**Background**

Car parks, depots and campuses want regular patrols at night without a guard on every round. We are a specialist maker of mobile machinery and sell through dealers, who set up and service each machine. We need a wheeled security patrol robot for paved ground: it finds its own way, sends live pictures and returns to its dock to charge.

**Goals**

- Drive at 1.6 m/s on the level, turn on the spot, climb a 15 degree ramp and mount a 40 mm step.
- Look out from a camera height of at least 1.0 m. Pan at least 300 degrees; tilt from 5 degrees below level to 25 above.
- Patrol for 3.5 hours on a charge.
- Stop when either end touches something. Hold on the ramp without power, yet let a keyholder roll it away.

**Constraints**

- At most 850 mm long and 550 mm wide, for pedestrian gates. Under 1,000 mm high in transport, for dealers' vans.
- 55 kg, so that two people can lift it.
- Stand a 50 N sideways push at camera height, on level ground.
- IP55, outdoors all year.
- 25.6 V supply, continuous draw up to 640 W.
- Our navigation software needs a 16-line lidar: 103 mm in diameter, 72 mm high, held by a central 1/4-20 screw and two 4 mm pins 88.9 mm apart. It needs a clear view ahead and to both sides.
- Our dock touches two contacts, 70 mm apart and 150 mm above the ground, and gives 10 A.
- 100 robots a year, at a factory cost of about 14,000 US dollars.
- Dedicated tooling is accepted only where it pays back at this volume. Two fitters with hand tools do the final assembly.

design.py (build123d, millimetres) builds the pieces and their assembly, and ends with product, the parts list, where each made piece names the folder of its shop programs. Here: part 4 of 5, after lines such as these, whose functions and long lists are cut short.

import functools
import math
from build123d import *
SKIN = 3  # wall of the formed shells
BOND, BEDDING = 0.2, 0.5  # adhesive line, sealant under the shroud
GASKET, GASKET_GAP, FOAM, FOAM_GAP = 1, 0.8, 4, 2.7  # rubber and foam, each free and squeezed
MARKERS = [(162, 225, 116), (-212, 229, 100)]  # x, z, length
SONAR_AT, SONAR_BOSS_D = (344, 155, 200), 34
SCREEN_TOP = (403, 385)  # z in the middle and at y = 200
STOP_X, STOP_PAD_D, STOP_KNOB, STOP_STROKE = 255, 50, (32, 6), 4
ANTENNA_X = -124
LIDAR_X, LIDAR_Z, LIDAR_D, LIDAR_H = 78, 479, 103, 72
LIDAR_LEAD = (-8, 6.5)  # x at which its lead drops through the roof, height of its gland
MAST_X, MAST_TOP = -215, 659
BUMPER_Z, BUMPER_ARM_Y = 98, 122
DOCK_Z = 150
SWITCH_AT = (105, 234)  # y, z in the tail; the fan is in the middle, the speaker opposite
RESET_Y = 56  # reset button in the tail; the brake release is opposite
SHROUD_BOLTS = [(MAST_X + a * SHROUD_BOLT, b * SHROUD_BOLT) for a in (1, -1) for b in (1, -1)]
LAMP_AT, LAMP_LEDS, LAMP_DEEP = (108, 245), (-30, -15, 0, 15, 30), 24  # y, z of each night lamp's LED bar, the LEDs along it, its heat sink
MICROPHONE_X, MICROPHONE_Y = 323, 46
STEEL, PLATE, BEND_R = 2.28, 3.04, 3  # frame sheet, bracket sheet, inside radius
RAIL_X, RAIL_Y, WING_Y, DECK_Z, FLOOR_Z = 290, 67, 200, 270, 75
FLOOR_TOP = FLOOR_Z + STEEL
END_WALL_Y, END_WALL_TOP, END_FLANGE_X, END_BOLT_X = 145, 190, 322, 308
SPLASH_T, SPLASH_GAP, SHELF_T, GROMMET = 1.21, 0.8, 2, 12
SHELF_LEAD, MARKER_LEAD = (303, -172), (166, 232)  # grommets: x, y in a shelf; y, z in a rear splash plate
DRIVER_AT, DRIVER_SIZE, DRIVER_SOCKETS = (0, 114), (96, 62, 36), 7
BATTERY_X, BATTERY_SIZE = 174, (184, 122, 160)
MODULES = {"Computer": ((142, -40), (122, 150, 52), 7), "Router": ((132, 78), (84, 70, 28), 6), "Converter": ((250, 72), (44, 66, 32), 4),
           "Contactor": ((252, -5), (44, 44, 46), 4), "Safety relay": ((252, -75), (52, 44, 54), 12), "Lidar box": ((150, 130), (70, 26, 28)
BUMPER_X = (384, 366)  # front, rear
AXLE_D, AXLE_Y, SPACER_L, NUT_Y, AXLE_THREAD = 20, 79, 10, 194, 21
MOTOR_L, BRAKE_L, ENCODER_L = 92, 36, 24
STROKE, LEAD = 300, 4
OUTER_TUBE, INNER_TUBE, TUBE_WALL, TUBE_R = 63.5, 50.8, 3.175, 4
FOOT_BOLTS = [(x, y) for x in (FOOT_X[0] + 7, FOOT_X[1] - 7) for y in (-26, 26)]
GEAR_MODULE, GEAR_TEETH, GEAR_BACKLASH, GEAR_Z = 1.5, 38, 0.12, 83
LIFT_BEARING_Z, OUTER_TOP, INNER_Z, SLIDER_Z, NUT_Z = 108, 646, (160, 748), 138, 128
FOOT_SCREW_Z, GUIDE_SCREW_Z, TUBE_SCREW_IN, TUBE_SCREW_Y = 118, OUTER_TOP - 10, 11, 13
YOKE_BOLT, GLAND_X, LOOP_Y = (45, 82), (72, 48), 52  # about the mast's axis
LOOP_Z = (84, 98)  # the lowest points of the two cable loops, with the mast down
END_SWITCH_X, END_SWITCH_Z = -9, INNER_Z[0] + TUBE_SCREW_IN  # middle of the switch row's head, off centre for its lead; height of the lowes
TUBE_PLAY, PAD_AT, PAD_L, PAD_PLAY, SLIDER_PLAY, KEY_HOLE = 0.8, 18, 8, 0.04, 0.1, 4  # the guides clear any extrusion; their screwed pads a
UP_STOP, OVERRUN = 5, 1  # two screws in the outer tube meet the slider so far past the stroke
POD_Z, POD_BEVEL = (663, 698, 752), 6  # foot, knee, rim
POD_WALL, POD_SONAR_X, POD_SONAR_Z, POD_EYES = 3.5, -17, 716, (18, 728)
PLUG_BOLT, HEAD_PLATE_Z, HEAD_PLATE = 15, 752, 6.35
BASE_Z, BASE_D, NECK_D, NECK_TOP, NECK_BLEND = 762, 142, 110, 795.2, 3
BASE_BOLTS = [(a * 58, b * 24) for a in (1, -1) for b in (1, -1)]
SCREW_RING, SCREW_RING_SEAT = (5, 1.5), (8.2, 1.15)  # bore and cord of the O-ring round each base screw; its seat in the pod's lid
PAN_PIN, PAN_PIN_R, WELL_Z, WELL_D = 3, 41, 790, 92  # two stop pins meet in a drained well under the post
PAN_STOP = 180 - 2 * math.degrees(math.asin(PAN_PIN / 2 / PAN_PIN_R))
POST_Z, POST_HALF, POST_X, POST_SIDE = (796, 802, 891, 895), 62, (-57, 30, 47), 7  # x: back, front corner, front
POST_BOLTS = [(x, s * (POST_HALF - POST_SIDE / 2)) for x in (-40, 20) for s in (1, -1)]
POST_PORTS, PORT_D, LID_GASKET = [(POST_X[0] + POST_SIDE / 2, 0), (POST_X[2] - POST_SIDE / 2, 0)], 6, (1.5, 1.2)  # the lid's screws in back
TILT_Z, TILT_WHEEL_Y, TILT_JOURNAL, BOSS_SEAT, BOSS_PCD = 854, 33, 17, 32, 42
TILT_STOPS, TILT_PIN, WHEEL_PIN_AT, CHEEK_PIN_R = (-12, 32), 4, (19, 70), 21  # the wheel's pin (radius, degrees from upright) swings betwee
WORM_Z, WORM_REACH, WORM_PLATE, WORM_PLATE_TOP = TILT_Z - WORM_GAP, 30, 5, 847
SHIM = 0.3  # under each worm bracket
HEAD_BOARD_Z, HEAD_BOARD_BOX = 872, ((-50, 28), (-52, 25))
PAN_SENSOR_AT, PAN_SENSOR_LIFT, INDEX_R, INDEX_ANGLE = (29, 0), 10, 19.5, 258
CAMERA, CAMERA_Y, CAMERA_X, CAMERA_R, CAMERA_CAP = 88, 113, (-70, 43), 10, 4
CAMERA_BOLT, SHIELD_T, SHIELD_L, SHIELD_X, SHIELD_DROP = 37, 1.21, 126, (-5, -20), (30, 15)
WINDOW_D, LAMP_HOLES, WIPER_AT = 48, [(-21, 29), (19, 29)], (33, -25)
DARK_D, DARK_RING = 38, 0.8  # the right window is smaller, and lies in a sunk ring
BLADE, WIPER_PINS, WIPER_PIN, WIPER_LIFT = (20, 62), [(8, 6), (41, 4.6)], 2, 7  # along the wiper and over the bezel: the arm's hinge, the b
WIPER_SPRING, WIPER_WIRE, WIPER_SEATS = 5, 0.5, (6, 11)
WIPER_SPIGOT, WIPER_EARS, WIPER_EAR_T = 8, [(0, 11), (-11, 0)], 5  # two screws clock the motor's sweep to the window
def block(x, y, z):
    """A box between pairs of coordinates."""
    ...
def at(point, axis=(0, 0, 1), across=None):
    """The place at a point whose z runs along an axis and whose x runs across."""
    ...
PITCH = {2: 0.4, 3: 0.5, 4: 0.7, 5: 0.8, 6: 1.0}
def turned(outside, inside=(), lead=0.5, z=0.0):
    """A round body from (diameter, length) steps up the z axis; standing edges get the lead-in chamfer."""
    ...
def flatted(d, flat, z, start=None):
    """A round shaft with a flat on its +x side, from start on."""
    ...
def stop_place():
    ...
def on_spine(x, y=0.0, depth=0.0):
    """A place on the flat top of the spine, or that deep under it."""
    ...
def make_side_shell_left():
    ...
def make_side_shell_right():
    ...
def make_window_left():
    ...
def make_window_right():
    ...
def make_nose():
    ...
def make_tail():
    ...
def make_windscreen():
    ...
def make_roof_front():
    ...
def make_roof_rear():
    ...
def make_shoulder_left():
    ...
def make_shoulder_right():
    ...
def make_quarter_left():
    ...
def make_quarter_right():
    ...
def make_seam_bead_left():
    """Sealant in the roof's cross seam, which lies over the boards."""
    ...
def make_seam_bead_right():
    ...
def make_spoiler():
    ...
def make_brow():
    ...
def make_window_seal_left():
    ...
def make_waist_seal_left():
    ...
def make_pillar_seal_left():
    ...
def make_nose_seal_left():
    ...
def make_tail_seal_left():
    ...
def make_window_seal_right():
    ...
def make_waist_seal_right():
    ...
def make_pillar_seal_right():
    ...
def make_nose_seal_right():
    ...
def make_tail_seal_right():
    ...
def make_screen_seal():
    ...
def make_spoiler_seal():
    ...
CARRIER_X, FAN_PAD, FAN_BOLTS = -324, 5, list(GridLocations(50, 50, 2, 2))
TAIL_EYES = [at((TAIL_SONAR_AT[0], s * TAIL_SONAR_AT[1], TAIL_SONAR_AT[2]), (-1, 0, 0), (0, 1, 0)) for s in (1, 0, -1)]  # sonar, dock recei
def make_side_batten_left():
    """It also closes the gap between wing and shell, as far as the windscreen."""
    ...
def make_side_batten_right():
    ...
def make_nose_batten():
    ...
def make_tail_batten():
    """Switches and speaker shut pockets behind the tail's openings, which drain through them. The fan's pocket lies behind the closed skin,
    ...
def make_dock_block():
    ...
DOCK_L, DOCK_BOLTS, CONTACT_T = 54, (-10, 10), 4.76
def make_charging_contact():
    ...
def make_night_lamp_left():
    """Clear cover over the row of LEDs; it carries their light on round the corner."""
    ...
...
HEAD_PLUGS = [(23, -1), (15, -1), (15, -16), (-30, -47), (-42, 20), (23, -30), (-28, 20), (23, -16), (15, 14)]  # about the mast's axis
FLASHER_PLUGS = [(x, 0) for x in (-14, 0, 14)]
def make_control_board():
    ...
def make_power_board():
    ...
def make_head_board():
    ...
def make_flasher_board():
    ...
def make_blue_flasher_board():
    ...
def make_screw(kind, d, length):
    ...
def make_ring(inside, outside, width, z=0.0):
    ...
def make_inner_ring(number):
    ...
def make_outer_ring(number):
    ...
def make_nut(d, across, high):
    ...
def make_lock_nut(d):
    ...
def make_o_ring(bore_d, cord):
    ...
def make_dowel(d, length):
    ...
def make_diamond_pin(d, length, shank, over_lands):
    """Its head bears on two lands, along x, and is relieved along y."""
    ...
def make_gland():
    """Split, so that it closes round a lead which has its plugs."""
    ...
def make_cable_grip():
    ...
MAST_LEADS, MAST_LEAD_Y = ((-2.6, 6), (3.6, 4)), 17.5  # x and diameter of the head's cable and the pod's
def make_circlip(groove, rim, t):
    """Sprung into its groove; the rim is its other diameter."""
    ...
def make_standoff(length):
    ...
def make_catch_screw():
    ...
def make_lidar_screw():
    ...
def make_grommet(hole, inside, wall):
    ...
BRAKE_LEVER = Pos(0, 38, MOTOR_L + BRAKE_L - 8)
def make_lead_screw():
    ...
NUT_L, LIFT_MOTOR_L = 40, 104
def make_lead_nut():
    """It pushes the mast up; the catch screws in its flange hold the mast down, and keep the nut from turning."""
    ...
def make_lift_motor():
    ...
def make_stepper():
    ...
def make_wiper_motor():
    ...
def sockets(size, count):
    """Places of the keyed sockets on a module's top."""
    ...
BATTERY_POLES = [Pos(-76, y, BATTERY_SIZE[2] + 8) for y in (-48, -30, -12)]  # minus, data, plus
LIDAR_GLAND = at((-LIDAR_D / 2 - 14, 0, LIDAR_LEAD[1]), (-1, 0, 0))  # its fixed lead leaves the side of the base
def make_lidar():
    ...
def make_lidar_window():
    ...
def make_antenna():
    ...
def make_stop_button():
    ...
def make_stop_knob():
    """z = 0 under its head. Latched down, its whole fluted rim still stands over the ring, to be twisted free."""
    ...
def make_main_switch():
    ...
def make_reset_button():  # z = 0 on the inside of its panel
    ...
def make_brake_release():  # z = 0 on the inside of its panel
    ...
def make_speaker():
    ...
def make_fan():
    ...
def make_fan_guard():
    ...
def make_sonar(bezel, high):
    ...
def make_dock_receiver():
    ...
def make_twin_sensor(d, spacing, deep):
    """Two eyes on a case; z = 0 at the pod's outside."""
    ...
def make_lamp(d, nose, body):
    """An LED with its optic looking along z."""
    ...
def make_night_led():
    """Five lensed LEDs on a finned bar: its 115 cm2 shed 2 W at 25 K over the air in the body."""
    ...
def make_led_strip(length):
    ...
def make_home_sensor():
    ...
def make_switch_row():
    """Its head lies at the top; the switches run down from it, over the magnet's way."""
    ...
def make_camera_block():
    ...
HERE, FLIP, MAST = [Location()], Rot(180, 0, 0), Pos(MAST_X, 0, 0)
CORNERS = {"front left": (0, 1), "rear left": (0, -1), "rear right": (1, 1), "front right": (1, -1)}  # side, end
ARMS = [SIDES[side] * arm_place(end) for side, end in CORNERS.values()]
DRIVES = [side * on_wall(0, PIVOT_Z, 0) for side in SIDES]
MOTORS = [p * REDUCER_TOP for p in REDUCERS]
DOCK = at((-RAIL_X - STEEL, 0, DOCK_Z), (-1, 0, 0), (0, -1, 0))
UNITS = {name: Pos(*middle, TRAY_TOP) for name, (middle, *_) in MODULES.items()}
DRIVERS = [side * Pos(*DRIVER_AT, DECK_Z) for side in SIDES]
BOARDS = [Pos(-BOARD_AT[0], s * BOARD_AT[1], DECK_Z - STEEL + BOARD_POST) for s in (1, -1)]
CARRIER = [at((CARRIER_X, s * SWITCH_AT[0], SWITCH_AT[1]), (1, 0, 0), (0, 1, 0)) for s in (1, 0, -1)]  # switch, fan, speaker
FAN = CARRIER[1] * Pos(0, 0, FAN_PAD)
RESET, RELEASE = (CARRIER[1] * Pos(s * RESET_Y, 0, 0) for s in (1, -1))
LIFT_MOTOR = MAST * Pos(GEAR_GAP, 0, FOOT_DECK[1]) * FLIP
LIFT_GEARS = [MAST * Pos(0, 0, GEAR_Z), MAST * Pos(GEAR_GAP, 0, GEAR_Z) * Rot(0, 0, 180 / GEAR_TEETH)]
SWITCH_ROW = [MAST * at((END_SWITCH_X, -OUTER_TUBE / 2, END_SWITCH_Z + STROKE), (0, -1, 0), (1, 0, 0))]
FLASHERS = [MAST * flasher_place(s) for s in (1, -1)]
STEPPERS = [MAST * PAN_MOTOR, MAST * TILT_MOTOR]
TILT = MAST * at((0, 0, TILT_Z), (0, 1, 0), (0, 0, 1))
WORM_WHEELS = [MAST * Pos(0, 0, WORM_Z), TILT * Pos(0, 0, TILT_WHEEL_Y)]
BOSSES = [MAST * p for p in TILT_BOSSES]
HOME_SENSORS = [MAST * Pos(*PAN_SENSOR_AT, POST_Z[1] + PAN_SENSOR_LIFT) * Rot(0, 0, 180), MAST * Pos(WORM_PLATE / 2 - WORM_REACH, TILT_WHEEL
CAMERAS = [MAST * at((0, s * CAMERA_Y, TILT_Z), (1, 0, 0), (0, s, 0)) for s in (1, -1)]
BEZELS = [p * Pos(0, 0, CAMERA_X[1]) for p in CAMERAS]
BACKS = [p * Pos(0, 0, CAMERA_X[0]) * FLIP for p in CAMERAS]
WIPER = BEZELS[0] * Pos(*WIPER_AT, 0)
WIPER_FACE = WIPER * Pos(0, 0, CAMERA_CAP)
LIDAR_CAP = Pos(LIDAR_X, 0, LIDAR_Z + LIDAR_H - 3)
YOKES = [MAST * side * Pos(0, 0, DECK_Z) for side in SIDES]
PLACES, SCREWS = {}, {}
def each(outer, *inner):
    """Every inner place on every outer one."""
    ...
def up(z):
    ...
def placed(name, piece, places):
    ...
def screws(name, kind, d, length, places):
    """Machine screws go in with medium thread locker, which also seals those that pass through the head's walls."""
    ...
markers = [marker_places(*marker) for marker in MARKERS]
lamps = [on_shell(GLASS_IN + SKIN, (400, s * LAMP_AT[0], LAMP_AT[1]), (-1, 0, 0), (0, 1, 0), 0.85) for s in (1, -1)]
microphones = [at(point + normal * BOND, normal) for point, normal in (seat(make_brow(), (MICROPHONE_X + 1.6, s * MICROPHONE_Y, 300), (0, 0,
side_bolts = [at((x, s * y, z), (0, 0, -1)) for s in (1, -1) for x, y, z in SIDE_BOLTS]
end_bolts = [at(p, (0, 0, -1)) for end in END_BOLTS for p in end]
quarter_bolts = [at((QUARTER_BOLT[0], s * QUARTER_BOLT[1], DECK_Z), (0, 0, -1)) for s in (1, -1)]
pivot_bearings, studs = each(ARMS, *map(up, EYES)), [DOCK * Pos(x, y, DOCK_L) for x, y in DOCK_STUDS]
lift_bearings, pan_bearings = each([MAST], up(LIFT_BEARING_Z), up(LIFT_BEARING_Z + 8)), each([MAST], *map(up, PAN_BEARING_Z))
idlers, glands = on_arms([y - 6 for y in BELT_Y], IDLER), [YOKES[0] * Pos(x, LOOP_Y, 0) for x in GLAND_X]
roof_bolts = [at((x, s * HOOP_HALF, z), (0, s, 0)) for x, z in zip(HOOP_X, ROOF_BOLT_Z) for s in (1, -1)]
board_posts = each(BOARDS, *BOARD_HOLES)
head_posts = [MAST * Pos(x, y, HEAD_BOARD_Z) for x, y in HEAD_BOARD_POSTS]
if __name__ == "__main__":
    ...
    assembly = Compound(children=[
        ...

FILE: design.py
        *placed("Control board", make_control_board(), BOARDS[:1]),  # Control board
        *placed("Power board", make_power_board(), BOARDS[1:]),  # Power board
        *screws("Board screw", "ISO4762", 3, 6, each(board_posts, up(1.6))),  # Board screw
        *placed("Dock grommet", make_grommet(GROMMET, 8, STEEL), each([DOCK], *(Pos(x, 0, 0) for x in (-46, 46)))),  # Dock grommet
        *placed("Dock block", make_dock_block(), [DOCK]),  # Dock block
        *screws("Dock screw", "ISO4762", 5, 12, [DOCK * Pos(0, y, 8) for y in DOCK_BOLTS]),  # Dock screw
        *placed("Contact sleeve", make_ring(4.3, 8, 8, -8), studs),  # Contact sleeve
        *placed("Contact washer", make_ring(4.3, 9, 0.8), each(studs, up(-8) * FLIP)),  # Contact washer
        *placed("Contact nut", make_lock_nut(4), each(studs, up(-8.8) * FLIP)),  # Contact nut
        *placed("Charging contact", make_charging_contact(), [DOCK * Pos(s * 35, 0, DOCK_L) for s in (1, -1)]),  # Charging contact
        *screws("Contact screw", "ISO10642", 4, 20, each(studs, up(CONTACT_T))),  # Contact screw
        *placed("Lidar", make_lidar(), [Pos(LIDAR_X, 0, LIDAR_Z)]),  # Lidar
        *placed("Lidar window", make_lidar_window(), [Pos(LIDAR_X, 0, LIDAR_Z)]),  # Lidar window
        *placed("Lidar dowel", turned([(4, 8)], lead=0.4), each(LIDAR_DOWELS[:1], up(-PLATE))),  # Lidar dowel
        *placed("Lidar diamond pin", make_diamond_pin(4, 8, PLATE, 3.98), each(LIDAR_DOWELS[1:], up(-PLATE))),  # Lidar diamond pin
        *placed("Lidar screw", make_lidar_screw(), [Pos(LIDAR_X, 0, LIDAR_Z - PLATE) * FLIP]),  # Lidar screw
        *placed("Lidar cap", make_lidar_cap(), [LIDAR_CAP]),  # Lidar cap
        *screws("Cap set screw", "ISO4026", 4, 4, each([LIDAR_CAP], *CAP_SCREWS)),  # Cap set screw
        *placed("Lidar collar", make_lidar_collar(), HERE),  # Lidar collar
        *placed("Lidar ring", make_o_ring(102, 3), [Pos(LIDAR_X, 0, LIDAR_RING_Z)]),  # Lidar ring
        *placed("Roof front", make_roof_front(), HERE),  # Roof front
        *placed("Roof rear", make_roof_rear(), HERE),  # Roof rear
        *placed("Shoulder left", make_shoulder_left(), HERE),  # Shoulder left
        *placed("Shoulder right", make_shoulder_right(), HERE),  # Shoulder right
        *placed("Quarter left", make_quarter_left(), HERE),  # Quarter left
        *placed("Quarter right", make_quarter_right(), HERE),  # Quarter right
        *placed("Quarter insert", make_ring(4, 5, 6, -6), quarter_bolts),  # Quarter insert
        *screws("Quarter screw", "ISO7380", 4, 8, each(quarter_bolts, up(STEEL))),  # Quarter screw
        *placed("Seam bead left", make_seam_bead_left(), HERE),  # Seam bead left
        *placed("Seam bead right", make_seam_bead_right(), HERE),  # Seam bead right
        *placed("Spoiler", make_spoiler(), HERE),  # Spoiler
        *placed("Brow", make_brow(), HERE),  # Brow
        *placed("Roof washer", make_ring(5.3, 10, 1), each(roof_bolts, up(8))),  # Roof washer
        *screws("Roof screw", "ISO4762", 5, 14, each(roof_bolts, up(9))),  # Roof screw
        *placed("Shroud", make_shroud(), HERE),  # Shroud
        *placed("Shroud bead", make_shroud_bead(), HERE),  # Shroud bead
        *placed("Shroud insert", make_ring(4, 5, 6, -6), [on_spine(*p, -BEDDING) * FLIP for p in SHROUD_BOLTS]),  # Shroud insert
        *screws("Shroud screw", "ISO7380", 4, 10, [on_spine(*p, SKIN) * FLIP for p in SHROUD_BOLTS]),  # Shroud screw
        *placed("Antenna", make_antenna(), [on_spine(ANTENNA_X)]),  # Antenna
        *placed("Antenna nut", make_nut(12, 17, 4), [on_spine(ANTENNA_X, 0, SKIN) * FLIP]),  # Antenna nut
        *placed("Stop button", make_stop_button(), [stop_place()]),  # Stop button
        *placed("Stop knob", make_stop_knob(), [stop_place() * up(STOP_STROKE + 1)]),  # Stop knob
        *placed("Stop button nut", make_nut(22, 26, 5), [stop_place() * up(-SKIN) * FLIP]),  # Stop button nut
        *placed("Microphone", turned([(9.7, 4.5)], [(0, 4), (7, 0.5)], 0.4), microphones),  # Microphone
        *placed("Nose", make_nose(), HERE),  # Nose
        *placed("Nose batten", make_nose_batten(), HERE),  # Nose batten
        *placed("Windscreen", make_windscreen(), HERE),  # Windscreen
        *placed("Screen seal", make_screen_seal(), HERE),  # Screen seal
        *placed("Night lamp left", make_night_lamp_left(), HERE),  # Night lamp left
        *placed("Night lamp right", make_night_lamp_right(), HERE),  # Night lamp right
        *placed("Night LED", make_night_led(), lamps),  # Night LED
        *placed("Nose sonar", make_sonar(23, 2), [at((SONAR_AT[0], s * SONAR_AT[1], SONAR_AT[2]), (1, 0, 0)) for s in (1, -1)]),  # Nose sonar
        *placed("Tail", make_tail(), HERE),  # Tail
        *placed("Tail batten", make_tail_batten(), HERE),  # Tail batten
        *placed("Tail sonar", make_sonar(23, 2), TAIL_EYES[::2]),  # Tail sonar
        *placed("Dock receiver", make_dock_receiver(), TAIL_EYES[1:2]),  # Dock receiver
        *placed("Spoiler seal", make_spoiler_seal(), HERE),  # Spoiler seal
        *placed("Main switch", make_main_switch(), CARRIER[:1]),  # Main switch
        *placed("Main switch nut", make_nut(22, 26, 5), [CARRIER[0] * up(-4) * FLIP]),  # Main switch nut
        *placed("Reset button", make_reset_button(), [RESET]),  # Reset button
        *placed("Reset button nut", make_nut(16, 19, 3), [RESET]),  # Reset button nut
        *placed("Brake release", make_brake_release(), [RELEASE]),  # Brake release
        *placed("Brake release nut", make_nut(10, 14, 3), [RELEASE]),  # Brake release nut
        *placed("Speaker", make_speaker(), [CARRIER[2] * up(0.1)]),  # Speaker
        *placed("Filter", turned([(56, FAN_PAD + 2)], lead=0), [CARRIER[1] * up(-2)]),  # Filter
        *placed("Fan", make_fan(), [FAN]),  # Fan
        *placed("Fan guard", make_fan_guard(), [FAN * up(15)]),  # Fan guard
        *screws("Fan screw", "TAPPING", 2.9, 25, each([FAN * up(17)], *FAN_BOLTS)),  # Fan screw
        *placed("Shelf grommet", make_grommet(GROMMET, 8, SHELF_T), [Pos(end * SHELF_LEAD[0], SHELF_LEAD[1], END_WALL_TOP + SHELF_T) for end in (1, -1)]),  # Shelf grommet
        *placed("End insert", make_ring(4, 5, 6, -6), end_bolts),  # End insert
        *screws("End screw", "ISO7380", 4, 8, each(end_bolts, up(STEEL))),  # End screw
        *placed("Side shell left", make_side_shell_left(), HERE),  # Side shell left
        *placed("Side shell right", make_side_shell_right(), HERE),  # Side shell right
        *placed("Side batten left", make_side_batten_left(), HERE),  # Side batten left
        *placed("Side batten right", make_side_batten_right(), HERE),  # Side batten right
        *placed("Window left", make_window_left(), HERE),  # Window left
        *placed("Window right", make_window_right(), HERE),  # Window right
        *placed("Window seal left", make_window_seal_left(), HERE),  # Window seal left
        *placed("Window seal right", make_window_seal_right(), HERE),  # Window seal right
        *placed("Waist seal left", make_waist_seal_left(), HERE),  # Waist seal left
        *placed("Waist seal right", make_waist_seal_right(), HERE),  # Waist seal right
        *placed("Pillar seal left", make_pillar_seal_left(), HERE),  # Pillar seal left
        *placed("Pillar seal right", make_pillar_seal_right(), HERE),  # Pillar seal right
        *placed("Nose seal left", make_nose_seal_left(), HERE),  # Nose seal left
        *placed("Nose seal right", make_nose_seal_right(), HERE),  # Nose seal right
        *placed("Tail seal left", make_tail_seal_left(), HERE),  # Tail seal left
        *placed("Tail seal right", make_tail_seal_right(), HERE),  # Tail seal right
        *placed("Front marker", make_marker_lens(MARKERS[0][2]), markers[0]),  # Front marker
        *placed("Rear marker", make_marker_lens(MARKERS[1][2]), markers[1]),  # Rear marker
        *placed("Marker LED", make_led_strip(MARKERS[1][2]), [p for pair in zip(*markers) for p in pair]),  # Marker LED
        *placed("Side insert", make_ring(4, 5, 6, -6), side_bolts),  # Side insert
        *screws("Side screw", "ISO7380", 4, 8, each(side_bolts, up(STEEL))),  # Side screw
        *placed("Lift foot", make_lift_foot(), [MAST]),  # Lift foot
        *screws("Foot screw", "ISO7380", 6, 12, [MAST * Pos(x, y, FLOOR_Z) * FLIP for x, y in FOOT_BOLTS]),  # Foot screw
        *placed("Lift bearing inner", make_inner_ring(6001), lift_bearings),  # Lift bearing inner
        *placed("Lift bearing outer", make_outer_ring(6001), lift_bearings),  # Lift bearing outer
        *placed("Foot circlip", make_circlip(29.4, 23.6, 1.2), [MAST * up(LIFT_BEARING_Z + 16.05)]),  # Foot circlip
        *placed("Lead screw", make_lead_screw(), [MAST]),  # Lead screw
        *placed("Lead nut", make_lead_nut(), [MAST]),  # Lead nut
        *placed("Lead screw circlip", make_circlip(11.5, 16, 1), [MAST * up(LIFT_BEARING_Z - 1)]),  # Lead screw circlip
        *placed("Lift motor", make_lift_motor(), [LIFT_MOTOR]),  # Lift motor
        *placed("Lift motor shaft", flatted(8, 3, (-7.9, 20), (5, 20)), [LIFT_MOTOR * Rot(0, 0, -90 - 180 / GEAR_TEETH)]),  # Lift motor shaft
        *screws("Lift motor screw", "ISO4762", 3, 12, each([LIFT_MOTOR], *(p * up(6) for p in LIFT_MOTOR_BOLTS))),  # Lift motor screw
        *placed("Lift gear", make_lift_gear(), LIFT_GEARS),  # Lift gear
        *screws("Gear set screw", "ISO4026", 4, 6, each(LIFT_GEARS, at((0, 9, 12), (0, 1, 0)))),  # Gear set screw
        *placed("Outer tube", make_outer_tube(), [MAST]),  # Outer tube
        *screws("Column screw", "ISO4762", 5, 12, each([MAST], *foot_screws(OUTER_TUBE))),  # Column screw
        *screws("Up stop screw", "ISO7380", UP_STOP, 6, each([MAST], *up_stops())),  # Up stop screw
        *placed("Yoke", make_yoke(), YOKES),  # Yoke
        *screws("Yoke screw", "ISO4762", 5, 8, each(YOKES, *(Pos(YOKE_BOLT[0], s * YOKE_BOLT[1], PLATE) for s in (1, -1)))),  # Yoke screw
        *placed("Cable gland", make_gland(), each(glands, up(PLATE))),  # Cable gland
        *placed("Gland nut", make_nut(16, 20, 2.8), each(glands, FLIP)),  # Gland nut
        *placed("Top guide", make_top_guide(), [MAST]),  # Top guide
        *placed("Guide pad", make_screw("ISO4026", 6, PAD_L), each([MAST], *pads(INNER_TUBE + 2 * (PAD_PLAY + PAD_L), GUIDE_SCREW_Z))),  # Guide pad
        *placed("Mast seal", make_mast_seal(), [MAST * up(OUTER_TOP + 5)]),  # Mast seal
        *placed("Switch row", make_switch_row(), SWITCH_ROW),  # Switch row
        *placed("Slider", make_slider(), [MAST]),  # Slider
        *placed("Slider pad", make_screw("ISO4026", 6, PAD_L), each([MAST], *slider_pads(OUTER_BORE - 2 * SLIDER_PLAY))),  # Slider pad
        *placed("Catch screw", make_catch_screw(), each([MAST], *CATCHES)),  # Catch screw
        *placed("Magnet", turned([(8, 3)], lead=0.2), [MAST * at((0, 3.2 - INNER_BORE / 2, END_SWITCH_Z), (0, -1, 0))]),  # Magnet
        *placed("Cable grip", make_cable_grip(), [MAST * up(INNER_Z[0] + 4)]),  # Cable grip
        *placed("Inner tube", make_inner_tube(), [MAST]),  # Inner tube
        *screws("Slider screw", "ISO7380", 4, 12, each([MAST], *tube_screws(INNER_TUBE, INNER_Z[0] + TUBE_SCREW_IN))),  # Slider screw
        *placed("Tube grommet", make_grommet(GROMMET, 8, TUBE_WALL), [MAST * on_faces(INNER_TUBE, POD_SONAR_Z - 8, (0,))[0]]),  # Tube grommet
        *placed("Tube plug", make_tube_plug(), [MAST]),  # Tube plug
        *screws("Plug screw", "ISO7380", 4, 10, each([MAST], *tube_screws(INNER_TUBE, INNER_Z[1] - TUBE_SCREW_IN))),  # Plug screw
        *placed("Head plate", make_head_plate(), [MAST * up(HEAD_PLATE_Z)]),  # Head plate
        *placed("Plate bush", turned([(24, HEAD_PLATE), (28, 1.5)], [(21, HEAD_PLATE + 1.5)], 0), [MAST * up(HEAD_PLATE_Z)]),  # Plate bush
        *screws("Plate screw", "ISO10642", 5, 12, each([MAST * up(HEAD_PLATE_Z + HEAD_PLATE)], *PLUG_BOLTS)),  # Plate screw
        *placed("Pod", make_pod(), [MAST]),  # Pod
        *placed("Pod seal", make_pod_seal(), [MAST]),  # Pod seal
        *placed("Pod insert", make_ring(4, 5, 6, -6), each([MAST * up(HEAD_PLATE_Z)], *POD_BOLTS)),  # Pod insert
        *screws("Pod screw", "ISO10642", 4, 12, each([MAST * up(HEAD_PLATE_Z + HEAD_PLATE)], *POD_BOLTS)),  # Pod screw
        *placed("Pod gasket", make_pod_gasket(), [MAST * up(POD_Z[2] + (FOAM_GAP - FOAM) / 2)]),  # Pod gasket
        *placed("Pod lid", make_pod_lid(), [MAST]),  # Pod lid
        *placed("Base ring", make_o_ring(70, 2), [MAST * up(BASE_Z - 0.78)]),  # Base ring
        *placed("Base screw ring", make_o_ring(*SCREW_RING), [MAST * Pos(x, y, BASE_Z - SCREW_RING_SEAT[1] / 2) for x, y in BASE_BOLTS]),  # Base screw ring
        *placed("Red lens", make_red_lens(), [MAST]),  # Red lens
        *placed("Blue lens", make_blue_lens(), [MAST]),  # Blue lens
        *placed("Flasher board", make_flasher_board(), FLASHERS[:1]),  # Flasher board
        *placed("Blue flasher board", make_blue_flasher_board(), FLASHERS[1:]),  # Blue flasher board
        *placed("Pod sonar", make_sonar(32, 5), each([MAST], *POD_SONARS)),  # Pod sonar
        *placed("Twin sonar", make_twin_sensor(15.3, POD_EYES[0], 8), [MAST * POD_FRONT]),  # Twin sonar
        *placed("Drop sensor", make_twin_sensor(12.3, 14, 10), [MAST * CHIN]),  # Drop sensor
        *placed("Pan base", make_pan_base(), [MAST]),  # Pan base
        *screws("Base screw", "ISO10642", 4, 14, [MAST * Pos(x, y, BASE_Z + 4) for x, y in BASE_BOLTS]),  # Base screw
        *placed("Pan seal", make_ring(50, 72, 8), [MAST * up(PAN_SEAL_Z)]),  # Pan seal
        *placed("Pan stop pin", make_dowel(PAN_PIN, 10), each([MAST], *(p * up(-5) for p in PAN_PINS))),  # Pan stop pin
        *placed("Pan spindle", make_pan_spindle(), [MAST]),  # Pan spindle
        *screws("Spindle screw", "ISO10642", 4, 12, each([MAST * up(BASE_Z)], *(p * FLIP for p in SPINDLE_BOLTS))),  # Spindle screw
        *placed("Pan bearing inner", make_inner_ring(6805), pan_bearings),  # Pan bearing inner
        *placed("Pan bearing outer", make_outer_ring(6805), pan_bearings),  # Pan bearing outer
        *placed("Pan spacer", make_pan_spacer(), [MAST * up(PAN_BEARING_Z[0] + 7)]),  # Pan spacer
        *placed("Pan circlip", make_circlip(23.9, 28.7, 1.2), [MAST * up(PAN_BEARING_Z[1] + 7.05)]),  # Pan circlip
        *placed("Pan deck", make_pan_deck(), [MAST]),  # Pan deck
        *placed("Deck circlip", make_circlip(39, 34, 1.5), [MAST * up(z + 0.05) for z in DECK_CLIP_Z]),  # Deck circlip
        *placed("Worm wheel", make_worm_wheel(), WORM_WHEELS),  # Worm wheel
        *placed("Wheel stop pin", make_dowel(TILT_PIN, 16), [WORM_WHEELS[1] * WHEEL_PIN * up(-5)]),  # Wheel stop pin
        *placed("Tilt stop pin", make_dowel(TILT_PIN, 20), each([MAST], *(p * up(-20) for p in CHEEK_PINS))),  # Tilt stop pin
        *screws("Wheel set screw", "ISO4026", 4, 5, each(WORM_WHEELS, at((WHEEL_FLAT + 5, 0, -(WHEEL_FACE + WHEEL_HUB) / 2), (1, 0, 0)))),  # Wheel set screw
        *placed("Stepper", make_stepper(), STEPPERS),  # Stepper
        *placed("Stepper shaft", flatted(5, 2, (-15.9, 22), (7, 22)), each(STEPPERS, Rot(0, 0, 180))),  # Stepper shaft
        *placed("Thrust seat", make_ring(5.2, 12, 1.1, 2), STEPPERS),  # Thrust seat
        *placed("Thrust race", make_ring(5, 12, 2.8, WORM_Z0 - 2.8), STEPPERS),  # Thrust race

        *placed("Worm", make_worm(), STEPPERS),  # Worm
        *placed("Tip race", make_ring(4, 9, 2.8, WORM_THREAD[1]), STEPPERS),  # Tip race
        *placed("Tip seat", make_ring(4.2, 9, 1.1, WORM_THREAD[1] + 2.9), STEPPERS),  # Tip seat
        *screws("Worm set screw", "ISO4026", 3, 4, each(STEPPERS, at((-6, 0, WORM_SET_Z), (-1, 0, 0)))),  # Worm set screw
        *placed("Worm bracket", make_worm_bracket(), each([MAST], *BRACKETS)),  # Worm bracket
        *placed("Bracket shim", make_bracket_shim(), each(each([MAST], *BRACKETS), at((BRACKET_FOOT - SHIM, 0, 0), (1, 0, 0), (0, 1, 0)))),  # Bracket shim
        *screws("Stepper screw", "ISO4762", 3, 8, each(STEPPERS, *(p * up(WORM_PLATE) for p in NEMA_BOLTS))),  # Stepper screw
        *screws("Bracket screw", "ISO7380", 3, 10, each(each([MAST], *BRACKETS), *(p * up(SHIM + POST_Z[1] - POST_Z[0] - BRACKET_SUNK) for p in BRACKET_FEET))),  # Bracket screw
        *placed("Sensor standoff", make_standoff(PAN_SENSOR_LIFT), [MAST * Pos(*PAN_SENSOR_AT, POST_Z[1])]),  # Sensor standoff
        *placed("Home sensor", make_home_sensor(), HOME_SENSORS),  # Home sensor
        *screws("Sensor screw", "ISO4762", 3, 10, each(HOME_SENSORS, up(6))),  # Sensor screw
        *placed("Post shell", make_post_shell(), [MAST]),  # Post shell
        *screws("Deck screw", "ISO4762", 3, 12, [MAST * Pos(x, y, POST_Z[0]) * FLIP for x, y in POST_BOLTS]),  # Deck screw
        *placed("Post gasket", make_post_gasket(), [MAST * up(POST_Z[2] - sum(LID_GASKET) / 2)]),  # Post gasket
        *placed("Post lid", make_post_lid(), [MAST]),  # Post lid
        *screws("Lid screw", "ISO10642", 3, 12, [MAST * Pos(x, y, POST_Z[3]) for x, y in POST_LID_BOLTS]),  # Lid screw
        *placed("Long standoff", make_standoff(HEAD_BOARD_Z - POST_Z[1]), each(head_posts[:2], up(POST_Z[1] - HEAD_BOARD_Z))),  # Long standoff
        *placed("Short standoff", make_standoff(HEAD_BOARD_Z - WORM_PLATE_TOP), each(head_posts[2:], up(WORM_PLATE_TOP - HEAD_BOARD_Z))),  # Short standoff
        *placed("Head board", make_head_board(), [MAST * Pos(*HEAD_BOARD_AT, HEAD_BOARD_Z)]),  # Head board
        *screws("Head board screw", "ISO4762", 3, 6, each(head_posts, up(1.6))),  # Head board screw
        *placed("Tilt shaft", make_tilt_shaft(), [TILT]),  # Tilt shaft
        *placed("Tilt boss", make_tilt_boss(), BOSSES),  # Tilt boss
        *placed("Boss ring", make_o_ring(29.35, 1.5), each(BOSSES, up(-3))),  # Boss ring
        *placed("Tilt bearing inner", make_inner_ring(6803), each(BOSSES, up(-6))),  # Tilt bearing inner
        *placed("Tilt bearing outer", make_outer_ring(6803), each(BOSSES, up(-6))),  # Tilt bearing outer
        *placed("Tilt seal", make_ring(TILT_JOURNAL - 0.03, 26, 5), each(BOSSES, up(1))),  # Tilt seal
        *screws("Boss screw", "ISO10642", 3, 12, each(BOSSES, *(p * up(6) for p in BOSS_BOLTS))),  # Boss screw
        *placed("Camera housing", make_camera_housing(), CAMERAS),  # Camera housing
        *screws("Housing set screw", "ISO4026", 6, 12, each(CAMERAS, Pos(5 - CAMERA / 2, 0, JOURNAL_FLAT + 12))),  # Housing set screw
        *placed("Back gasket", make_camera_gasket(), each(CAMERAS, up(CAMERA_X[0] + (GASKET_GAP - GASKET) / 2))),  # Back gasket
        *placed("Bezel gasket", make_camera_gasket(), each(BEZELS, up(-(GASKET_GAP + GASKET) / 2))),  # Bezel gasket
        *placed("Camera back", make_camera_back(), BACKS),  # Camera back
        *placed("Camera block", make_camera_block(), CAMERAS),  # Camera block
        *screws("Block screw", "ISO10642", 3, 8, each(BACKS, *(p * up(CAMERA_CAP) for p in BLOCK_BOLTS))),  # Block screw
        *screws("Back screw", "ISO10642", 3, 10, each(BACKS, *(p * up(CAMERA_CAP) for p in CAMERA_BOLTS))),  # Back screw
        *placed("Lamp bezel", make_bezel(True), BEZELS[:1]),  # Lamp bezel
        *placed("Plain bezel", make_bezel(False), BEZELS[1:]),  # Plain bezel
        *screws("Bezel screw", "ISO10642", 3, 10, each(BEZELS, *(p * up(CAMERA_CAP) for p in CAMERA_BOLTS))),  # Bezel screw
        *placed("Clear glass", turned([(WINDOW_D, 2.3)], lead=0), [BEZELS[0] * up(CAMERA_CAP - 2.4)]),  # Clear glass
        *placed("Dark glass", turned([(DARK_D, 2.3)], lead=0), [BEZELS[1] * up(CAMERA_CAP - DARK_RING - 2.4)]),  # Dark glass
        *placed("Infrared lamp", make_lamp(12.8, CAMERA_CAP, 15), [BEZELS[0] * Pos(x, y, 0) for x, y in LAMP_HOLES]),  # Infrared lamp
        *placed("Wiper motor", make_wiper_motor(), [WIPER]),  # Wiper motor
        *placed("Wiper ring", make_o_ring(WIPER_SPIGOT - 1.8, 1), [WIPER * up(CAMERA_CAP / 2)]),  # Wiper ring
        *screws("Wiper screw", "ISO10642", 3, 8, each([WIPER_FACE], *map(Pos, WIPER_EARS))),  # Wiper screw
        *placed("Wiper shaft", flatted(3, 1, (-5.9, CAMERA_CAP + 4), (CAMERA_CAP + 0.5, 9)), [WIPER]),  # Wiper shaft
        *placed("Wiper hub", make_wiper_hub(), [WIPER_FACE]),  # Wiper hub
        *placed("Wiper spring", make_wiper_spring(), [WIPER_FACE * up(WIPER_SEATS[0])]),  # Wiper spring
        *placed("Wiper arm", make_wiper_arm(), [WIPER_FACE]),  # Wiper arm
        *placed("Wiper pin", make_dowel(WIPER_PIN, 6), each([WIPER_FACE], *(p * up(-7) for p in WIPER_AXES))),  # Wiper pin
        *placed("Wiper carrier", make_wiper_carrier(), [WIPER_FACE]),  # Wiper carrier
        *placed("Wiper blade", block((-0.6, 0.6), BLADE, (-0.25, 1.55)), [WIPER_FACE]),  # Wiper blade
        *placed("Sun shield", make_sun_shield(), [MAST * at((x, s * CAMERA_Y, TILT_Z), (s, 0, 0), (0, s, 0)) for x, s in zip(SHIELD_X, (1, -1))]),  # Sun shield
    ])


# ---------------------------------------------------------------- harness
BOWDEN_BEND = 10  # least radius of a Bowden cable, in diameters


def cable(d, colour, *route, bend=3.2):
    """Straight runs between corners, with bends of so many diameters. A name switches the body; after None the cable hangs in a half circle."""
    body, corners = "frame", []
    for item in route:
        if item is None or isinstance(item, str):
            body = item
        else:
            corners.append((body, item.position if isinstance(item, Location) else Vector(item)))
    ways = [(b - a).normalized() for (_, a), (_, b) in zip(corners, corners[1:])]
    through = [(*corners[0], ways[0])]
    for k in range(1, len(corners) - 1):
        body, corner = corners[k]
        room = min((corner - corners[j][1]).length * (0.95 if j in (0, len(corners) - 1) else 0.49) for j in (k - 1, k + 1))
        reach = min(max(bend * d * math.tan(math.radians(ways[k - 1].get_angle(ways[k])) / 2), 1), room)
        if body is None:
            body, reach = "frame", min((corner - p).length for hung, p in (corners[k - 1], corners[k + 1]) if hung is None) * 0.49
        through += [(body, corner - ways[k - 1] * reach, ways[k - 1]), (body, corner + ways[k] * reach, ways[k])]
    through.append((*corners[-1], ways[-1]))
    return {"d": d, "finish": f"{colour} rubber", "through": [[body, [round(v, 2) for v in p], [round(v, 4) for v in to]] for body, p, to in through]}


def arch(a, level, *via_and_end):
    """Up from one terminal to a level over the electronics, along it, and down to another."""
    *via, b = [p.position if isinstance(p, Location) else p for p in (a, *via_and_end)]
    a, b = tuple(via.pop(0)), tuple(b)
    return [a, *((x, y, level) for x, y, *_ in (a, *via, b)), b]


def harness(markers, lamps, microphones):
    computer, router, converter, contactor, relay, lidar_box = ([UNITS[name] * p for p in sockets(*MODULES[name][1:])] for name in MODULES)
    drivers = [[driver * p for p in sockets(DRIVER_SIZE, DRIVER_SOCKETS)] for driver in DRIVERS]
    control, power = ([board * Pos(x, y, 1.6) for x, y in plugs] for board, plugs in zip(BOARDS, (CONTROL_PLUGS, POWER_PLUGS)))
    head = [MAST * Pos(x, y, HEAD_BOARD_Z + 1.6) for x, y in HEAD_PLUGS]
    flashers = [[board * Pos(x, y, 0) for x, y in FLASHER_PLUGS] for board in FLASHERS]
    plus, minus = (lambda p: p * Pos(3.6, 0, 0)), (lambda p: p * Pos(-3.6, 0, 0))
    on_mast = lambda *points: [(MAST_X + x, y, z) for x, y, z in points]
    switch = [(-303, SWITCH_AT[0] + s * 9, SWITCH_AT[1] + 18) for s in (1, -1)]
    dock = [DOCK * Pos(x, 0, DOCK_L + CONTACT_T - 20) for x in (-46, 46)]

    def from_battery(k, level, *via_and_end):
        x, y, z = (Pos(BATTERY_X, 0, FLOOR_TOP) * BATTERY_POLES[k]).position
        return [(x, y, z), (x, y, 265), *arch((52, y, 265), level, *via_and_end)]

    def up_the_mast(plug, level, k):
        """From its gland a loop hangs beside the column, enters the slot, is gripped in the slider and runs up past the lead screw, free to twist."""
        x, fixed = MAST_LEADS[k][0], (MAST_X + GLAND_X[k], LOOP_Y, DECK_Z - 10)
        return [*arch(plug, level, fixed), None, (*fixed[:2], LOOP_Z[k]), (MAST_X + x, LOOP_Y, LOOP_Z[k]), "mast", *on_mast((x, LOOP_Y, 146), (x, MAST_LEAD_Y, 146), (x, MAST_LEAD_Y, 500))]

    def from_head(k, x, y, z):
        """Up from a plug of the head board, under the lid, and down past the board's edge."""
        return ["post", *arch(head[k], POST_Z[2] - 5, (MAST_X + x, y, z))]

    def bumper(end, level, *via_and_end):
        x, y, z, riser = end * (BUMPER_X[end < 0] - 24), -BUMPER_ARM_Y, BUMPER_Z + 6.5, (end * SHELF_LEAD[0], SHELF_LEAD[1])
        return [(x, y, z), (end * 322, y, z), (*riser, 150), (*riser, 245), (end * 298, -156, 300), *arch((end * 280, -135, 335), level, *via_and_end)]

    return [
        cable(5.5, "red", *from_battery(2, 352, (-120, -12), (-165, -48), (-270, -48), (-270, 60), switch[0])),
        cable(5.5, "red", *arch(switch[1], 344, (-280, 40), (-280, -60), plus(power[0]))),
        cable(5.5, "black", *from_battery(0, 360, (-150, -62), minus(power[0]))),
        cable(4, "grey", *from_battery(1, 372, computer[0])),
        cable(4.5, "red", dock[0], (-266, 46, DOCK_Z), (-266, -54, 180), *arch((-225, -54, 215), 322, plus(power[1]))),
        cable(4.5, "black", dock[1], *arch((-205, -46, DOCK_Z), 330, minus(power[1]))),
        cable(4.5, "red", *arch(plus(power[6]), 336, (-276, -66), (-276, 70), (switch[0][0], switch[0][1] + 5, switch[0][2]))),
        cable(8, "orange", *arch(power[2], 384, (200, -108), contactor[0])),
        cable(7, "orange", *arch(contactor[1], 374, (190, 50), (160, 108), drivers[0][5])),
        cable(7, "orange", *arch(contactor[2], 394, (205, -88), drivers[1][5])),
        cable(5, "black", *arch(power[3], 366, (-160, -128), (170, -128), (222, -40), converter[0])),
        cable(4, "black", *arch(power[4], 372, (-160, -136), (190, -136), relay[0])),
        cable(5, "black", *arch(power[5], 338, (-128, -110), (-128, 90), control[5])),
        cable(4, "black", *arch(converter[1], 362, computer[6])), cable(4, "black", *arch(converter[2], 346, (225, 98), router[4])),
        cable(4, "blue", *arch(computer[4], 366, router[3])),
        cable(6, "blue", Pos(LIDAR_X, 0, LIDAR_Z) * LIDAR_GLAND, *arch((LIDAR_LEAD[0], 0, LIDAR_Z + LIDAR_LEAD[1]), 396, lidar_box[0])),
        cable(4, "blue", *arch(lidar_box[1], 352, router[2])), cable(4, "black", *arch(converter[3], 354, (240, 120), lidar_box[2])),
        cable(3.2, "black", *arch(on_spine(ANTENNA_X, 0, 12), 390, router[0])),
        cable(4, "violet", *arch(computer[1], 380, (60, 84), (-130, 84), control[4])),
        cable(4, "violet", *arch(control[11], 330, (-125, 140), drivers[0][0])), cable(4, "violet", *arch(drivers[0][1], 368, (-70, 70), (-70, -50), drivers[1][0])),
        *(wire for contact, y, plugs, motor in zip(relay[10:], (68, -92), drivers, MOTORS) for wire in (
            cable(6.5, "orange", motor * Pos(-30, 0, 75), *arch(motor * Pos(-54, 0, 75), 350, plugs[2])),
            cable(3.2, "black", *arch(plugs[3], 379, (198, y), contact * Pos(0, -3, 0))),
            cable(3.2, "black", motor * Pos(-28, 0, 110), *arch(motor * Pos(-39, 0, 110), 376, (60, y / 4), (200, y / 4), contact * Pos(0, 3, 0))),
            cable(4.5, "green", *arch(motor * up(MOTOR_L + BRAKE_L + ENCODER_L), 356, plugs[4])))),
        cable(3.2, "yellow", *arch(relay[4], 364, contactor[3])),
        cable(3.2, "yellow", RESET * up(22.5), *arch((-284, RESET_Y, SWITCH_AT[1]), 404, (-262, 46), (150, 46), relay[6])),
        *(cable(3.2, "yellow", *arch(relay[7 + s], 386, (190, y), plugs[6])) for s, (plugs, y) in enumerate(zip(drivers, (60, -100)))),
        *(cable(5, "black", RELEASE * up(20), *arch((-146, y, SWITCH_AT[1]), level, motor * BRAKE_LEVER), bend=BOWDEN_BEND) for motor, y, level in zip(MOTORS, (-34, -40), (398, 368))),
        cable(3.2, "yellow", *arch(RELEASE * Pos(0, 4.5, 15), 382, (-280, -82), (190, -82), relay[9])),
        cable(3.2, "yellow", stop_place() * Pos(-10, 0, -33), (relay[2].position.X, relay[2].position.Y, (stop_place() * up(-33)).position.Z), relay[2]),
        cable(3.2, "yellow", *bumper(1, 370, relay[3])), cable(3.2, "yellow", *bumper(-1, 358, (-160, -144), (180, -144), relay[1])),
        cable(5, "black", *arch(LIFT_MOTOR * up(-LIFT_MOTOR_L), 324, (-158, 30), (-190, 60), control[3])),
        cable(3.2, "yellow", *arch(relay[5], 402, (215, -100), (-150, -100), (-172, 90), control[12])),
        cable(3.2, "grey", *on_mast((-9, -34.5, END_SWITCH_Z + STROKE - 5), (-9, -34.5, 440)), *arch((MAST_X - 40, -34.5, 400), 364, (-255, 70), control[0])[1:]),
        cable(3.5, "white", *(lamps[1] * up(z) for z in (-3, -LAMP_DEEP - 12)), *(lamps[0] * Pos(-8, 0, z) for z in (-LAMP_DEEP - 12, -3))),
        cable(3.5, "white", *(lamps[0] * Pos(8, 0, z) for z in (-3, -LAMP_DEEP - 14)), *arch((297, 112, 300), 358, (240, 138), (-130, 138), control[10])[1:]),
        cable(3.5, "grey", *((x, s * (SONAR_AT[1] - 4), SONAR_AT[2]) for x, s in ((SONAR_AT[0] - 18, -1), (308, -1))), (296, -120, 215), (296, 120, 215),
              *((x, SONAR_AT[1] - 4, SONAR_AT[2]) for x in (308, SONAR_AT[0] - 18))),
        cable(3.5, "grey", *((x, SONAR_AT[1] + 4, SONAR_AT[2]) for x in (SONAR_AT[0] - 18, 297)), (297, SONAR_AT[1] + 4, 300), *arch((275, 146, 330), 352, (-130, 146), (-170, 142), control[9])),
        *(cable(3.5, "grey", *(a * Pos(-6, 0, z) for z in (-18, -38)), *(b * Pos(6, 0, z) for z in (-38, -18))) for a, b in zip(TAIL_EYES, TAIL_EYES[1:])),
        cable(3.5, "grey", TAIL_EYES[0] * Pos(6, 0, -18), *arch(TAIL_EYES[0] * Pos(6, 0, -38), 312, (-265, 88), (-185, 88), control[13])),
        *(cable(1.6, "black", p, (MICROPHONE_X - 5, p.position.Y, SCREEN_TOP[0] + 1.5), (285, p.position.Y, SCREEN_TOP[0] + 1.5), *arch((270, p.position.Y, 390), 388, plug)[1:])
          for p, plug in zip(microphones, (computer[5], computer[3]))),
        *(wire for k, s in enumerate((1, -1)) for wire in (
            cable(3.5, "white", markers[0][k] * up(-4.1), (150, s * 205, 232), (-170, s * 205, 232), markers[1][k] * Pos(30, 0, -4.1)),
            cable(3.5, "white", markers[1][k] * Pos(-30, 0, -4.1), (-245, s * 200, 232), (-268, s * MARKER_LEAD[0], MARKER_LEAD[1]),
                  *arch((-311, s * MARKER_LEAD[0], MARKER_LEAD[1]), 300, (-311, s * 150, 300))[:2], *arch((-288, s * 140, 310), 326 - 8 * k, *[(-288, 120)][:k], control[6 + k])[1:]))),
        cable(3.2, "black", *arch(FAN * Pos(0, 30, 10), 334, (-295, 60), (-295, 140), control[8])),
        cable(3.2, "black", *arch(CARRIER[2] * Pos(0, 12, 14), 378, (-255, -72), (60, -72), computer[2])),
        *(cable(4, "blue", *arch(router[port], 362 + 5 * k, (60, 124), (-140, 124), control[2] * Pos(3 - 6 * k, 0, 0))) for k, port in enumerate((1, 5))),
        cable(6, "black", *up_the_mast(control[2], 346, 0), *on_mast((0, 0, 620), (0, 0, 740)), "post", *on_mast((0, 0, 836), (10, 0, 839))),
        *(cable(2.5, "black", *from_head(k, 36, y, 845), *on_mast((10, 0, 839))) for k, y in ((0, 0), (1, -4))),
        cable(4, "grey", *up_the_mast(control[1], 356, 1), *on_mast((8, 0, 640), (8, 0, POD_SONAR_Z - 8), (44, 0, POD_SONAR_Z - 8)), flashers[0][0] * up(-18), flashers[0][0]),
        cable(3.5, "grey", "mast", flashers[0][2], flashers[0][2] * up(-18), *on_mast((-38, 42, 726), (-38, -42, 726)), flashers[1][2] * up(-18), flashers[1][2]),
        *(cable(3.2, "grey", "mast", plugs[1], plugs[1] * up(-16), *(MAST * sonar * up(z) for z in (-34, -18))) for plugs, sonar in zip(flashers, POD_SONARS)),
        cable(3.2, "grey", "mast", flashers[1][0], flashers[1][0] * up(-18), *(MAST * POD_FRONT * Pos(-12, 0, z) for z in (-32, -11.6))),
        cable(3.2, "grey", "mast", *(MAST * POD_FRONT * Pos(12, 0, z) for z in (-11.6, -32)), *(MAST * CHIN * Pos(12, 0, z) for z in (-24, -13.6))),
        *(cable(1.8, "black", *from_head(k, -52, y, 856), *on_mast((-44, y, WORM_Z + 21.15))) for k, y in ((3, -42), (4, 22))),
        cable(2, "grey", *from_head(5, 33, -24, 815), *on_mast((29, -4, 815))),
        cable(2, "grey", *from_head(6, -27, 28, 868), *(HOME_SENSORS[1] * Pos(8, 0, z) for z in (13, 6))),
        *(cable(2.5, "blue", *from_head(k, 36, y, 868), *on_mast((0, s * 4, 868)), "cameras", *on_mast((x, s * 8, TILT_Z), (x, s * (CAMERA_Y - 25), TILT_Z)))
          for k, s, x, y in ((7, 1, 1.5, -12), (2, -1, 0, -16), (8, 1, -1.5, 8))),
        *(cable(1.6, "red", "cameras", *(CAMERAS[0] * Pos(x, *p) for p in ((25, 0), (y + 2, 0), (y, 25), (y, CAMERA_X[1] - 4)))) for x, y in LAMP_HOLES),
        cable(2, "red", "cameras", *(CAMERAS[0] * Pos(*p) for p in ((25, -20, -10), (WIPER_AT[0], -22, -10), (*WIPER_AT, 2), (*WIPER_AT, CAMERA_X[1] - 30))))]


# ---------------------------------------------------------------- words for the product's lists
def copies(*names, part=(0, 1)):
    """The copies of some pieces; part (k, n) takes the k-th of n equal shares of each."""
    k, n = part
    return [f"{name}-{i + 1}" for name in names for i in range(k * len(PLACES[name]) // n, (k + 1) * len(PLACES[name]) // n)]


def place_of(copy):
    name, number = copy.rsplit("-", 1)
    return PLACES[name][int(number) - 1]


def point(place, x=0.0, y=0.0, z=0.0):
    return [round(v, 3) for v in (place * Pos(x, y, z)).position]


def way(place, x=0.0, y=0.0, z=1.0):
    return [round(v, 5) + 0 for v in (place * Pos(x, y, z)).position - place.position]


def put(names, travel, side=(0, 0, 1), part=(0, 1)):
    """Steps that bring copies in from one of their own sides; "a+b" go in as one."""
    groups = zip(*(copies(name, part=part) for name in names.split("+")))
    return [{"put": list(some), "from": way(place_of(some[0]), *side), "travel": travel} for some in groups]


def drive_in(name, travel=25, part=(0, 1)):
    """One step for all the screws that point the same way."""
    steps = {}
    for copy in copies(name, part=part):
        steps.setdefault(tuple(way(place_of(copy))), []).append(copy)
    return [{"put": some, "from": list(side), "travel": travel} for side, some in steps.items()]


def fed(names, *moves):
    """Copies that come in round a corner; the moves run from their place outward."""
    return [{"put": names, "path": [list(move) for move in moves]}]


def group(name, *steps):
    return {"group": name, "steps": [step for run in steps for step in run]}


def aside(name, side, travel, *steps):
    return [group(name, *steps), {"put": [f"@{name}"], "from": list(side), "travel": travel}]


def joined(a, b, how):
    first, second = copies(a), copies(b)
    count = max(len(first), len(second))
    return [[first[k * len(first) // count], second[k * len(second) // count], how] for k in range(count)]


def thread(male, d, place, length, pitch=None):
    return {"male": male, "d": d, "pitch": pitch or PITCH[d], "from": point(place), "to": point(place, z=-length)}


def made(material, finish, *names, **words):
    return {name: {"folder": name.lower().replace(" ", "_"), "material": material, "finish": finish, **words} for name in names}


def unit(name, material, finish, grams, *threads, **words):
    return {"bought": name, "material": material, "finish": finish, "grams": grams, **({"threads": list(threads)} if threads else {}), **words}


def hinge(name, on, moves, place, axis=None, **words):
    return {"name": name, "type": "hinge", "on": on, "moves": moves, "at": point(place), "axis": axis or way(place), **words}


BELOW, FRONT, REAR, LEFT, RIGHT = (0, 0, -1), (1, 0, 0), (-1, 0, 0), (0, 1, 0), (0, -1, 0)
SIDE_NAMES, OUTWARD = ("left", "right"), (LEFT, RIGHT)


def arm_steps(k):
    one, eight, pivot = (k, 4), [(2 * k + i, 8) for i in (0, 1)], "Pivot bearing inner+Pivot bearing outer"
    by_fork = lambda names, part, rise: fed(copies(*names.split("+"), part=part), way(ARMS[k], z=-rise), way(ARMS[k], -60, 0, 0))
    return aside(f"arm {k + 1}", way(ARMS[k], 1, 0, 0), 70, put("Swing arm", 50, part=one), by_fork(pivot, eight[1], 13), by_fork("Eye circlip", one, 8), put(pivot, 12, BELOW, eight[0]),
                 by_fork("Pivot spacer", eight[0], 8), put("Pivot spacer", 15, part=eight[1]),
                 put("Axle bearing inner+Axle bearing outer", 45, BELOW, eight[1]),
                 put("Axle spacer", 40, (0, 0, 1 if k % 2 == 0 else -1), eight[0]), put("Axle bearing inner+Axle bearing outer", 25, BELOW, eight[0]),
                 put("Bearing circlip", 10, BELOW, one), put("Axle", 145, BELOW, one), put("Axle spacer", 100, part=eight[1]), put("Axle key", 15, FRONT, one),
                 aside(f"shock {k + 1}", way(ARMS[k], 0, 1, 0), 60, put("Shock body+Shock rod", 30, part=one), put("Shock spring", 100, BELOW, one), put("Spring collar", 35, BELOW, one)),
                 drive_in("Lower shock screw", 35, one))


def rail_steps(s):
    name, half = SIDE_NAMES[s], (s, 2)
    return aside(f"{name} rail", OUTWARD[s], 60, put(f"Side rail {name}", 30), drive_in("Rail clinch nut", 10, half), drive_in("Driver clinch nut", 10, half),
                 fed(copies("Board standoff", part=half), (0, 0, -20)))


def belt_steps(k):
    """The belt is hung on the flanged pulley, and both slide on together; the eccentric then takes up the slack."""
    one, pair, size = (k, 4), (k // 2, 2), ("Short", "Long")[k % 2]
    belt = aside(f"belt {k + 1}", OUTWARD[k // 2], 110, put("Wheel pulley", 30, part=one), [{"put": copies("Belt", part=one), "in_place": "wound"}])
    spacer = put("Pulley spacer", 110, part=one)
    return [*(spacer + belt if k % 2 else belt + spacer),
            *aside(f"idler {k + 1}", OUTWARD[k // 2], 110, put(f"{size} eccentric", 30, part=pair), put("Idler bearing inner+Idler bearing outer", 20, part=one)),
            *drive_in(f"{size} eccentric screw", 110, pair)]


def drive_steps(s):
    half = (s, 2)
    return [*aside(f"{SIDE_NAMES[s]} gear motor", (0, 0, 1), 260, put("Reducer case+Reducer input+Reducer output", 50, part=half),
                   put("Drive motor+Drive rotor+Drive brake+Drive encoder", 40, part=half), drive_in("Motor screw", 170, half), put("Reducer spacer", 10, part=half)),
            *put("Pivot sleeve", 150, part=half), *drive_in("Sleeve screw", 150, half),
            *aside(f"{SIDE_NAMES[s]} shaft", OUTWARD[s], 200, put("Drive shaft", 50, part=half), put("Shaft bearing inner+Shaft bearing outer", 60, part=half), put("Reducer key", 15, FRONT, half)),
            *put("Shaft circlip", 100, part=half), *put("Shaft spacer", 100, part=half), *fed(copies("Pulley key", part=half), way(DRIVES[s], 12, 0, 0), way(DRIVES[s], z=100)),
            *aside(f"{SIDE_NAMES[s]} arms", OUTWARD[s], 130, arm_steps(2 * s + 1), arm_steps(2 * s)),
            *put("Arm circlip", 100, part=half), *drive_in("Upper shock screw", 120, half),
            *put("Leading belt case", 120, BELOW, half), *put("Trailing belt case", 120, part=half), *drive_in("Case screw", 110, half),
            *put("Drive pulley", 100, part=half), *put("End washer", 70, part=half), *drive_in("Shaft screw", 70, half), *belt_steps(2 * s), *belt_steps(2 * s + 1),
            *fed(copies("Belt guard", part=half), way(DRIVES[s], z=70)), *drive_in("Guard screw", 70, half), *wheel_steps(2 * s), *wheel_steps(2 * s + 1)]


def wheel_steps(k):
    one = (k, 4)
    return [*aside(f"wheel {k + 1}", OUTWARD[k // 2], 90, put("Rim", 50, part=one), put("Tyre", 60, part=one)), *put("Axle washer", 45, part=one), *drive_in("Axle nut", 45, one),
            *aside(f"cap {k + 1}", OUTWARD[k // 2], 35, put("Hub cap", 20, part=one), put("Cap ring", 10, BELOW, one))]


def side_steps(s):
    name, half, inward = SIDE_NAMES[s], (s, 2), OUTWARD[1 - s]
    return [*aside(f"{name} batten", inward, 60, put(f"Side batten {name}", 30), drive_in("Side insert", 12, half)), *put(f"Window {name}", 70, inward),
            *put("Front marker", 50, BELOW, half), *put("Rear marker", 50, BELOW, half), *put("Marker LED", 50, BELOW, half),
            *put(f"Window seal {name}", 15), *put(f"Waist seal {name}", 15), *put(f"Pillar seal {name}", 30, inward), *put(f"Nose seal {name}", 15, inward), *put(f"Tail seal {name}", 15, inward)]


def stepper_steps(k, side):
    half = (k, 2)
    return [*aside(f"{('pan', 'tilt')[k]} gear motor", side, 70, put("Stepper+Stepper shaft", 30, part=half), put("Thrust seat+Thrust race", 25, part=half), put("Worm", 25, part=half),
                   drive_in("Worm set screw", 25, half), put("Tip race+Tip seat", 12, part=half), put("Worm bracket", 50, part=half), drive_in("Stepper screw", 50, half), put("Bracket shim", 10, BELOW, half)),
            *drive_in("Bracket screw", 45, half)]


def camera_steps(k):
    half = (k, 2)
    extras = [put("Infrared lamp", 10, BELOW), aside("wiper motor", REAR, 12, put("Wiper motor+Wiper shaft", 12), put("Wiper ring", 10)), drive_in("Wiper screw", 12)] if k == 0 else []
    return [*aside(f"{SIDE_NAMES[k]} housing", OUTWARD[k], 30, put("Camera housing", 50, part=half), put("Sun shield", 45, (0, 1, 0), half), put("Back gasket", 40, BELOW, half),
                   aside(f"{SIDE_NAMES[k]} camera", REAR, 140, put("Camera block", 30, part=half), put("Camera back", 15, part=half), drive_in("Block screw", 15, half)),
                   drive_in("Back screw", 25, half)), *drive_in("Housing set screw", 60, half), *put("Bezel gasket", 40, part=half),
            *aside(f"{SIDE_NAMES[k]} bezel", FRONT, 55, put(("Lamp bezel", "Plain bezel")[k], 20), put(("Clear glass", "Dark glass")[k], 10), *extras), *drive_in("Bezel screw", 25, half)]


if __name__ == "__main__":
    WHITE, BLACK, NAVY, BLUE = "white paint", "black paint", "#3d4a63 paint", "#8fa6c6 paint"
    ALLOY, SHEET_ALLOY, MILD, BAR = "aluminium 6061-T6", "aluminium 5052-H32", "mild steel S235", "steel C45"
    CLIP_STEEL = ("stainless spring steel", "stainless steel")
    REDUCER = "right-angle worm reducer size 030, 15:1, hollow output 14, 25 N m"
    SERVO = "servo motor 60 mm, 24 V 250 W, 3000 rpm, 0.8 N m, spring-applied brake 0.5 N m with hand release, 1024-line optical encoder"
    SHOCK, LEAD_SCREW = "oil damper 116 between eyes extended, stroke 30, spring seats 34", "lead screw Tr16x4 with bronze flange nut, flange and ends machined"
    GEAR_MOTOR, STEPPER = "planetary gear motor 36 mm, 24 V 1 A, 200 rpm, 0.9 N m, Hall encoder", "stepper motor NEMA 17 x 20, 1 A, 0.14 N m"
    WIPER_MOTOR, STOP = "oscillating wiper gear motor 12 mm, 85 degrees, 12 V 1 W, 0.1 N m, park contact, two-ear flange, sealed shaft", "low emergency stop button 22 mm, latching, twist to release, two NC contacts, 24 V 3 A, IP65"
    LIDAR, SONAR = "16-line lidar 12 V 8 W, Ethernet, 360 x 30 degrees, IP67", "ultrasonic range sensor 20 mm, 24 V, RS-485, IP67"
    arms, wheels = [f"{c} arm" for c in CORNERS], [f"{c} wheel" for c in CORNERS]
    pan_stops = [round(s * PAN_STOP, 1) for s in (-1, 1)]
    SEAMS = {"Window": "Window", "Waist": "Side shell", "Pillar": "Window", "Nose": "Side shell", "Tail": "Side shell"}  # each seal and what it sticks to

    product = {
        "name": "Wheeled security patrol robot",
        "yearly": 100,
        "pieces": {
            **made("structural steel S355", BLACK, "Side rail left", "Side rail right", "Floor", "End wall", "Rib", "Stiffener"),
            **made(MILD, BLACK, "Front splash plate", "Rear splash plate", "Post", "Hoop", "Yoke", "Front bumper bar", "Rear bumper bar"),
            **made(SHEET_ALLOY, BLACK, "Belt guard"),
            **made(MILD, "zinc steel", "End washer", "Reducer spacer"),
            **made(SHEET_ALLOY, "aluminium", "Lidar bridge", "Tray", "Head plate"),
            **made(SHEET_ALLOY, WHITE, "Sun shield"),
            **made(ALLOY, "aluminium", "Lift foot", "Slider", "Tube plug", "Worm bracket", "Short eccentric", "Long eccentric", "Pulley spacer"),
            **made(ALLOY, "black anodised aluminium", "Swing arm"),
            **made("aluminium 6063-T6", "aluminium", "Outer tube", "Inner tube"),
            **made("aluminium 6063-T6", WHITE, "Post shell", "Camera housing"),
            **made(ALLOY, WHITE, "Pan base", "Pan deck", "Post lid", "Tilt boss", "Camera back"),
            **made(ALLOY, BLACK, "Rim", "Lamp bezel", "Plain bezel"),
            **made(ALLOY, NAVY, "Lidar cap"),
            **made(BAR, "blackened steel", "Lift gear", "Worm"),
            **made(BAR, "zinc steel", "Pivot sleeve", "Drive shaft", "Shaft spacer", "Axle spacer"),
            **made(BAR, "zinc steel", "Axle", threads=[thread(True, 16, up(NUT_Y + 3 + AXLE_THREAD), AXLE_THREAD, 2)]),
            **made("stainless steel 303", "stainless steel", "Pan spindle", "Pan spacer", "Tilt shaft", "Pivot spacer"),
            **made("stainless steel 304", "stainless steel", "Bracket shim", "Wiper spring"),
            **made("phosphor bronze", "bronze", "Worm wheel"),
            **made("copper", "nickel", "Charging contact"),
            **made("spring steel", BLACK, "Shock spring"),
            **made("acetal (POM)", "black plastic", "Top guide", "Hub cap"),
            **made("rubber NR", "black rubber", "Tyre"),
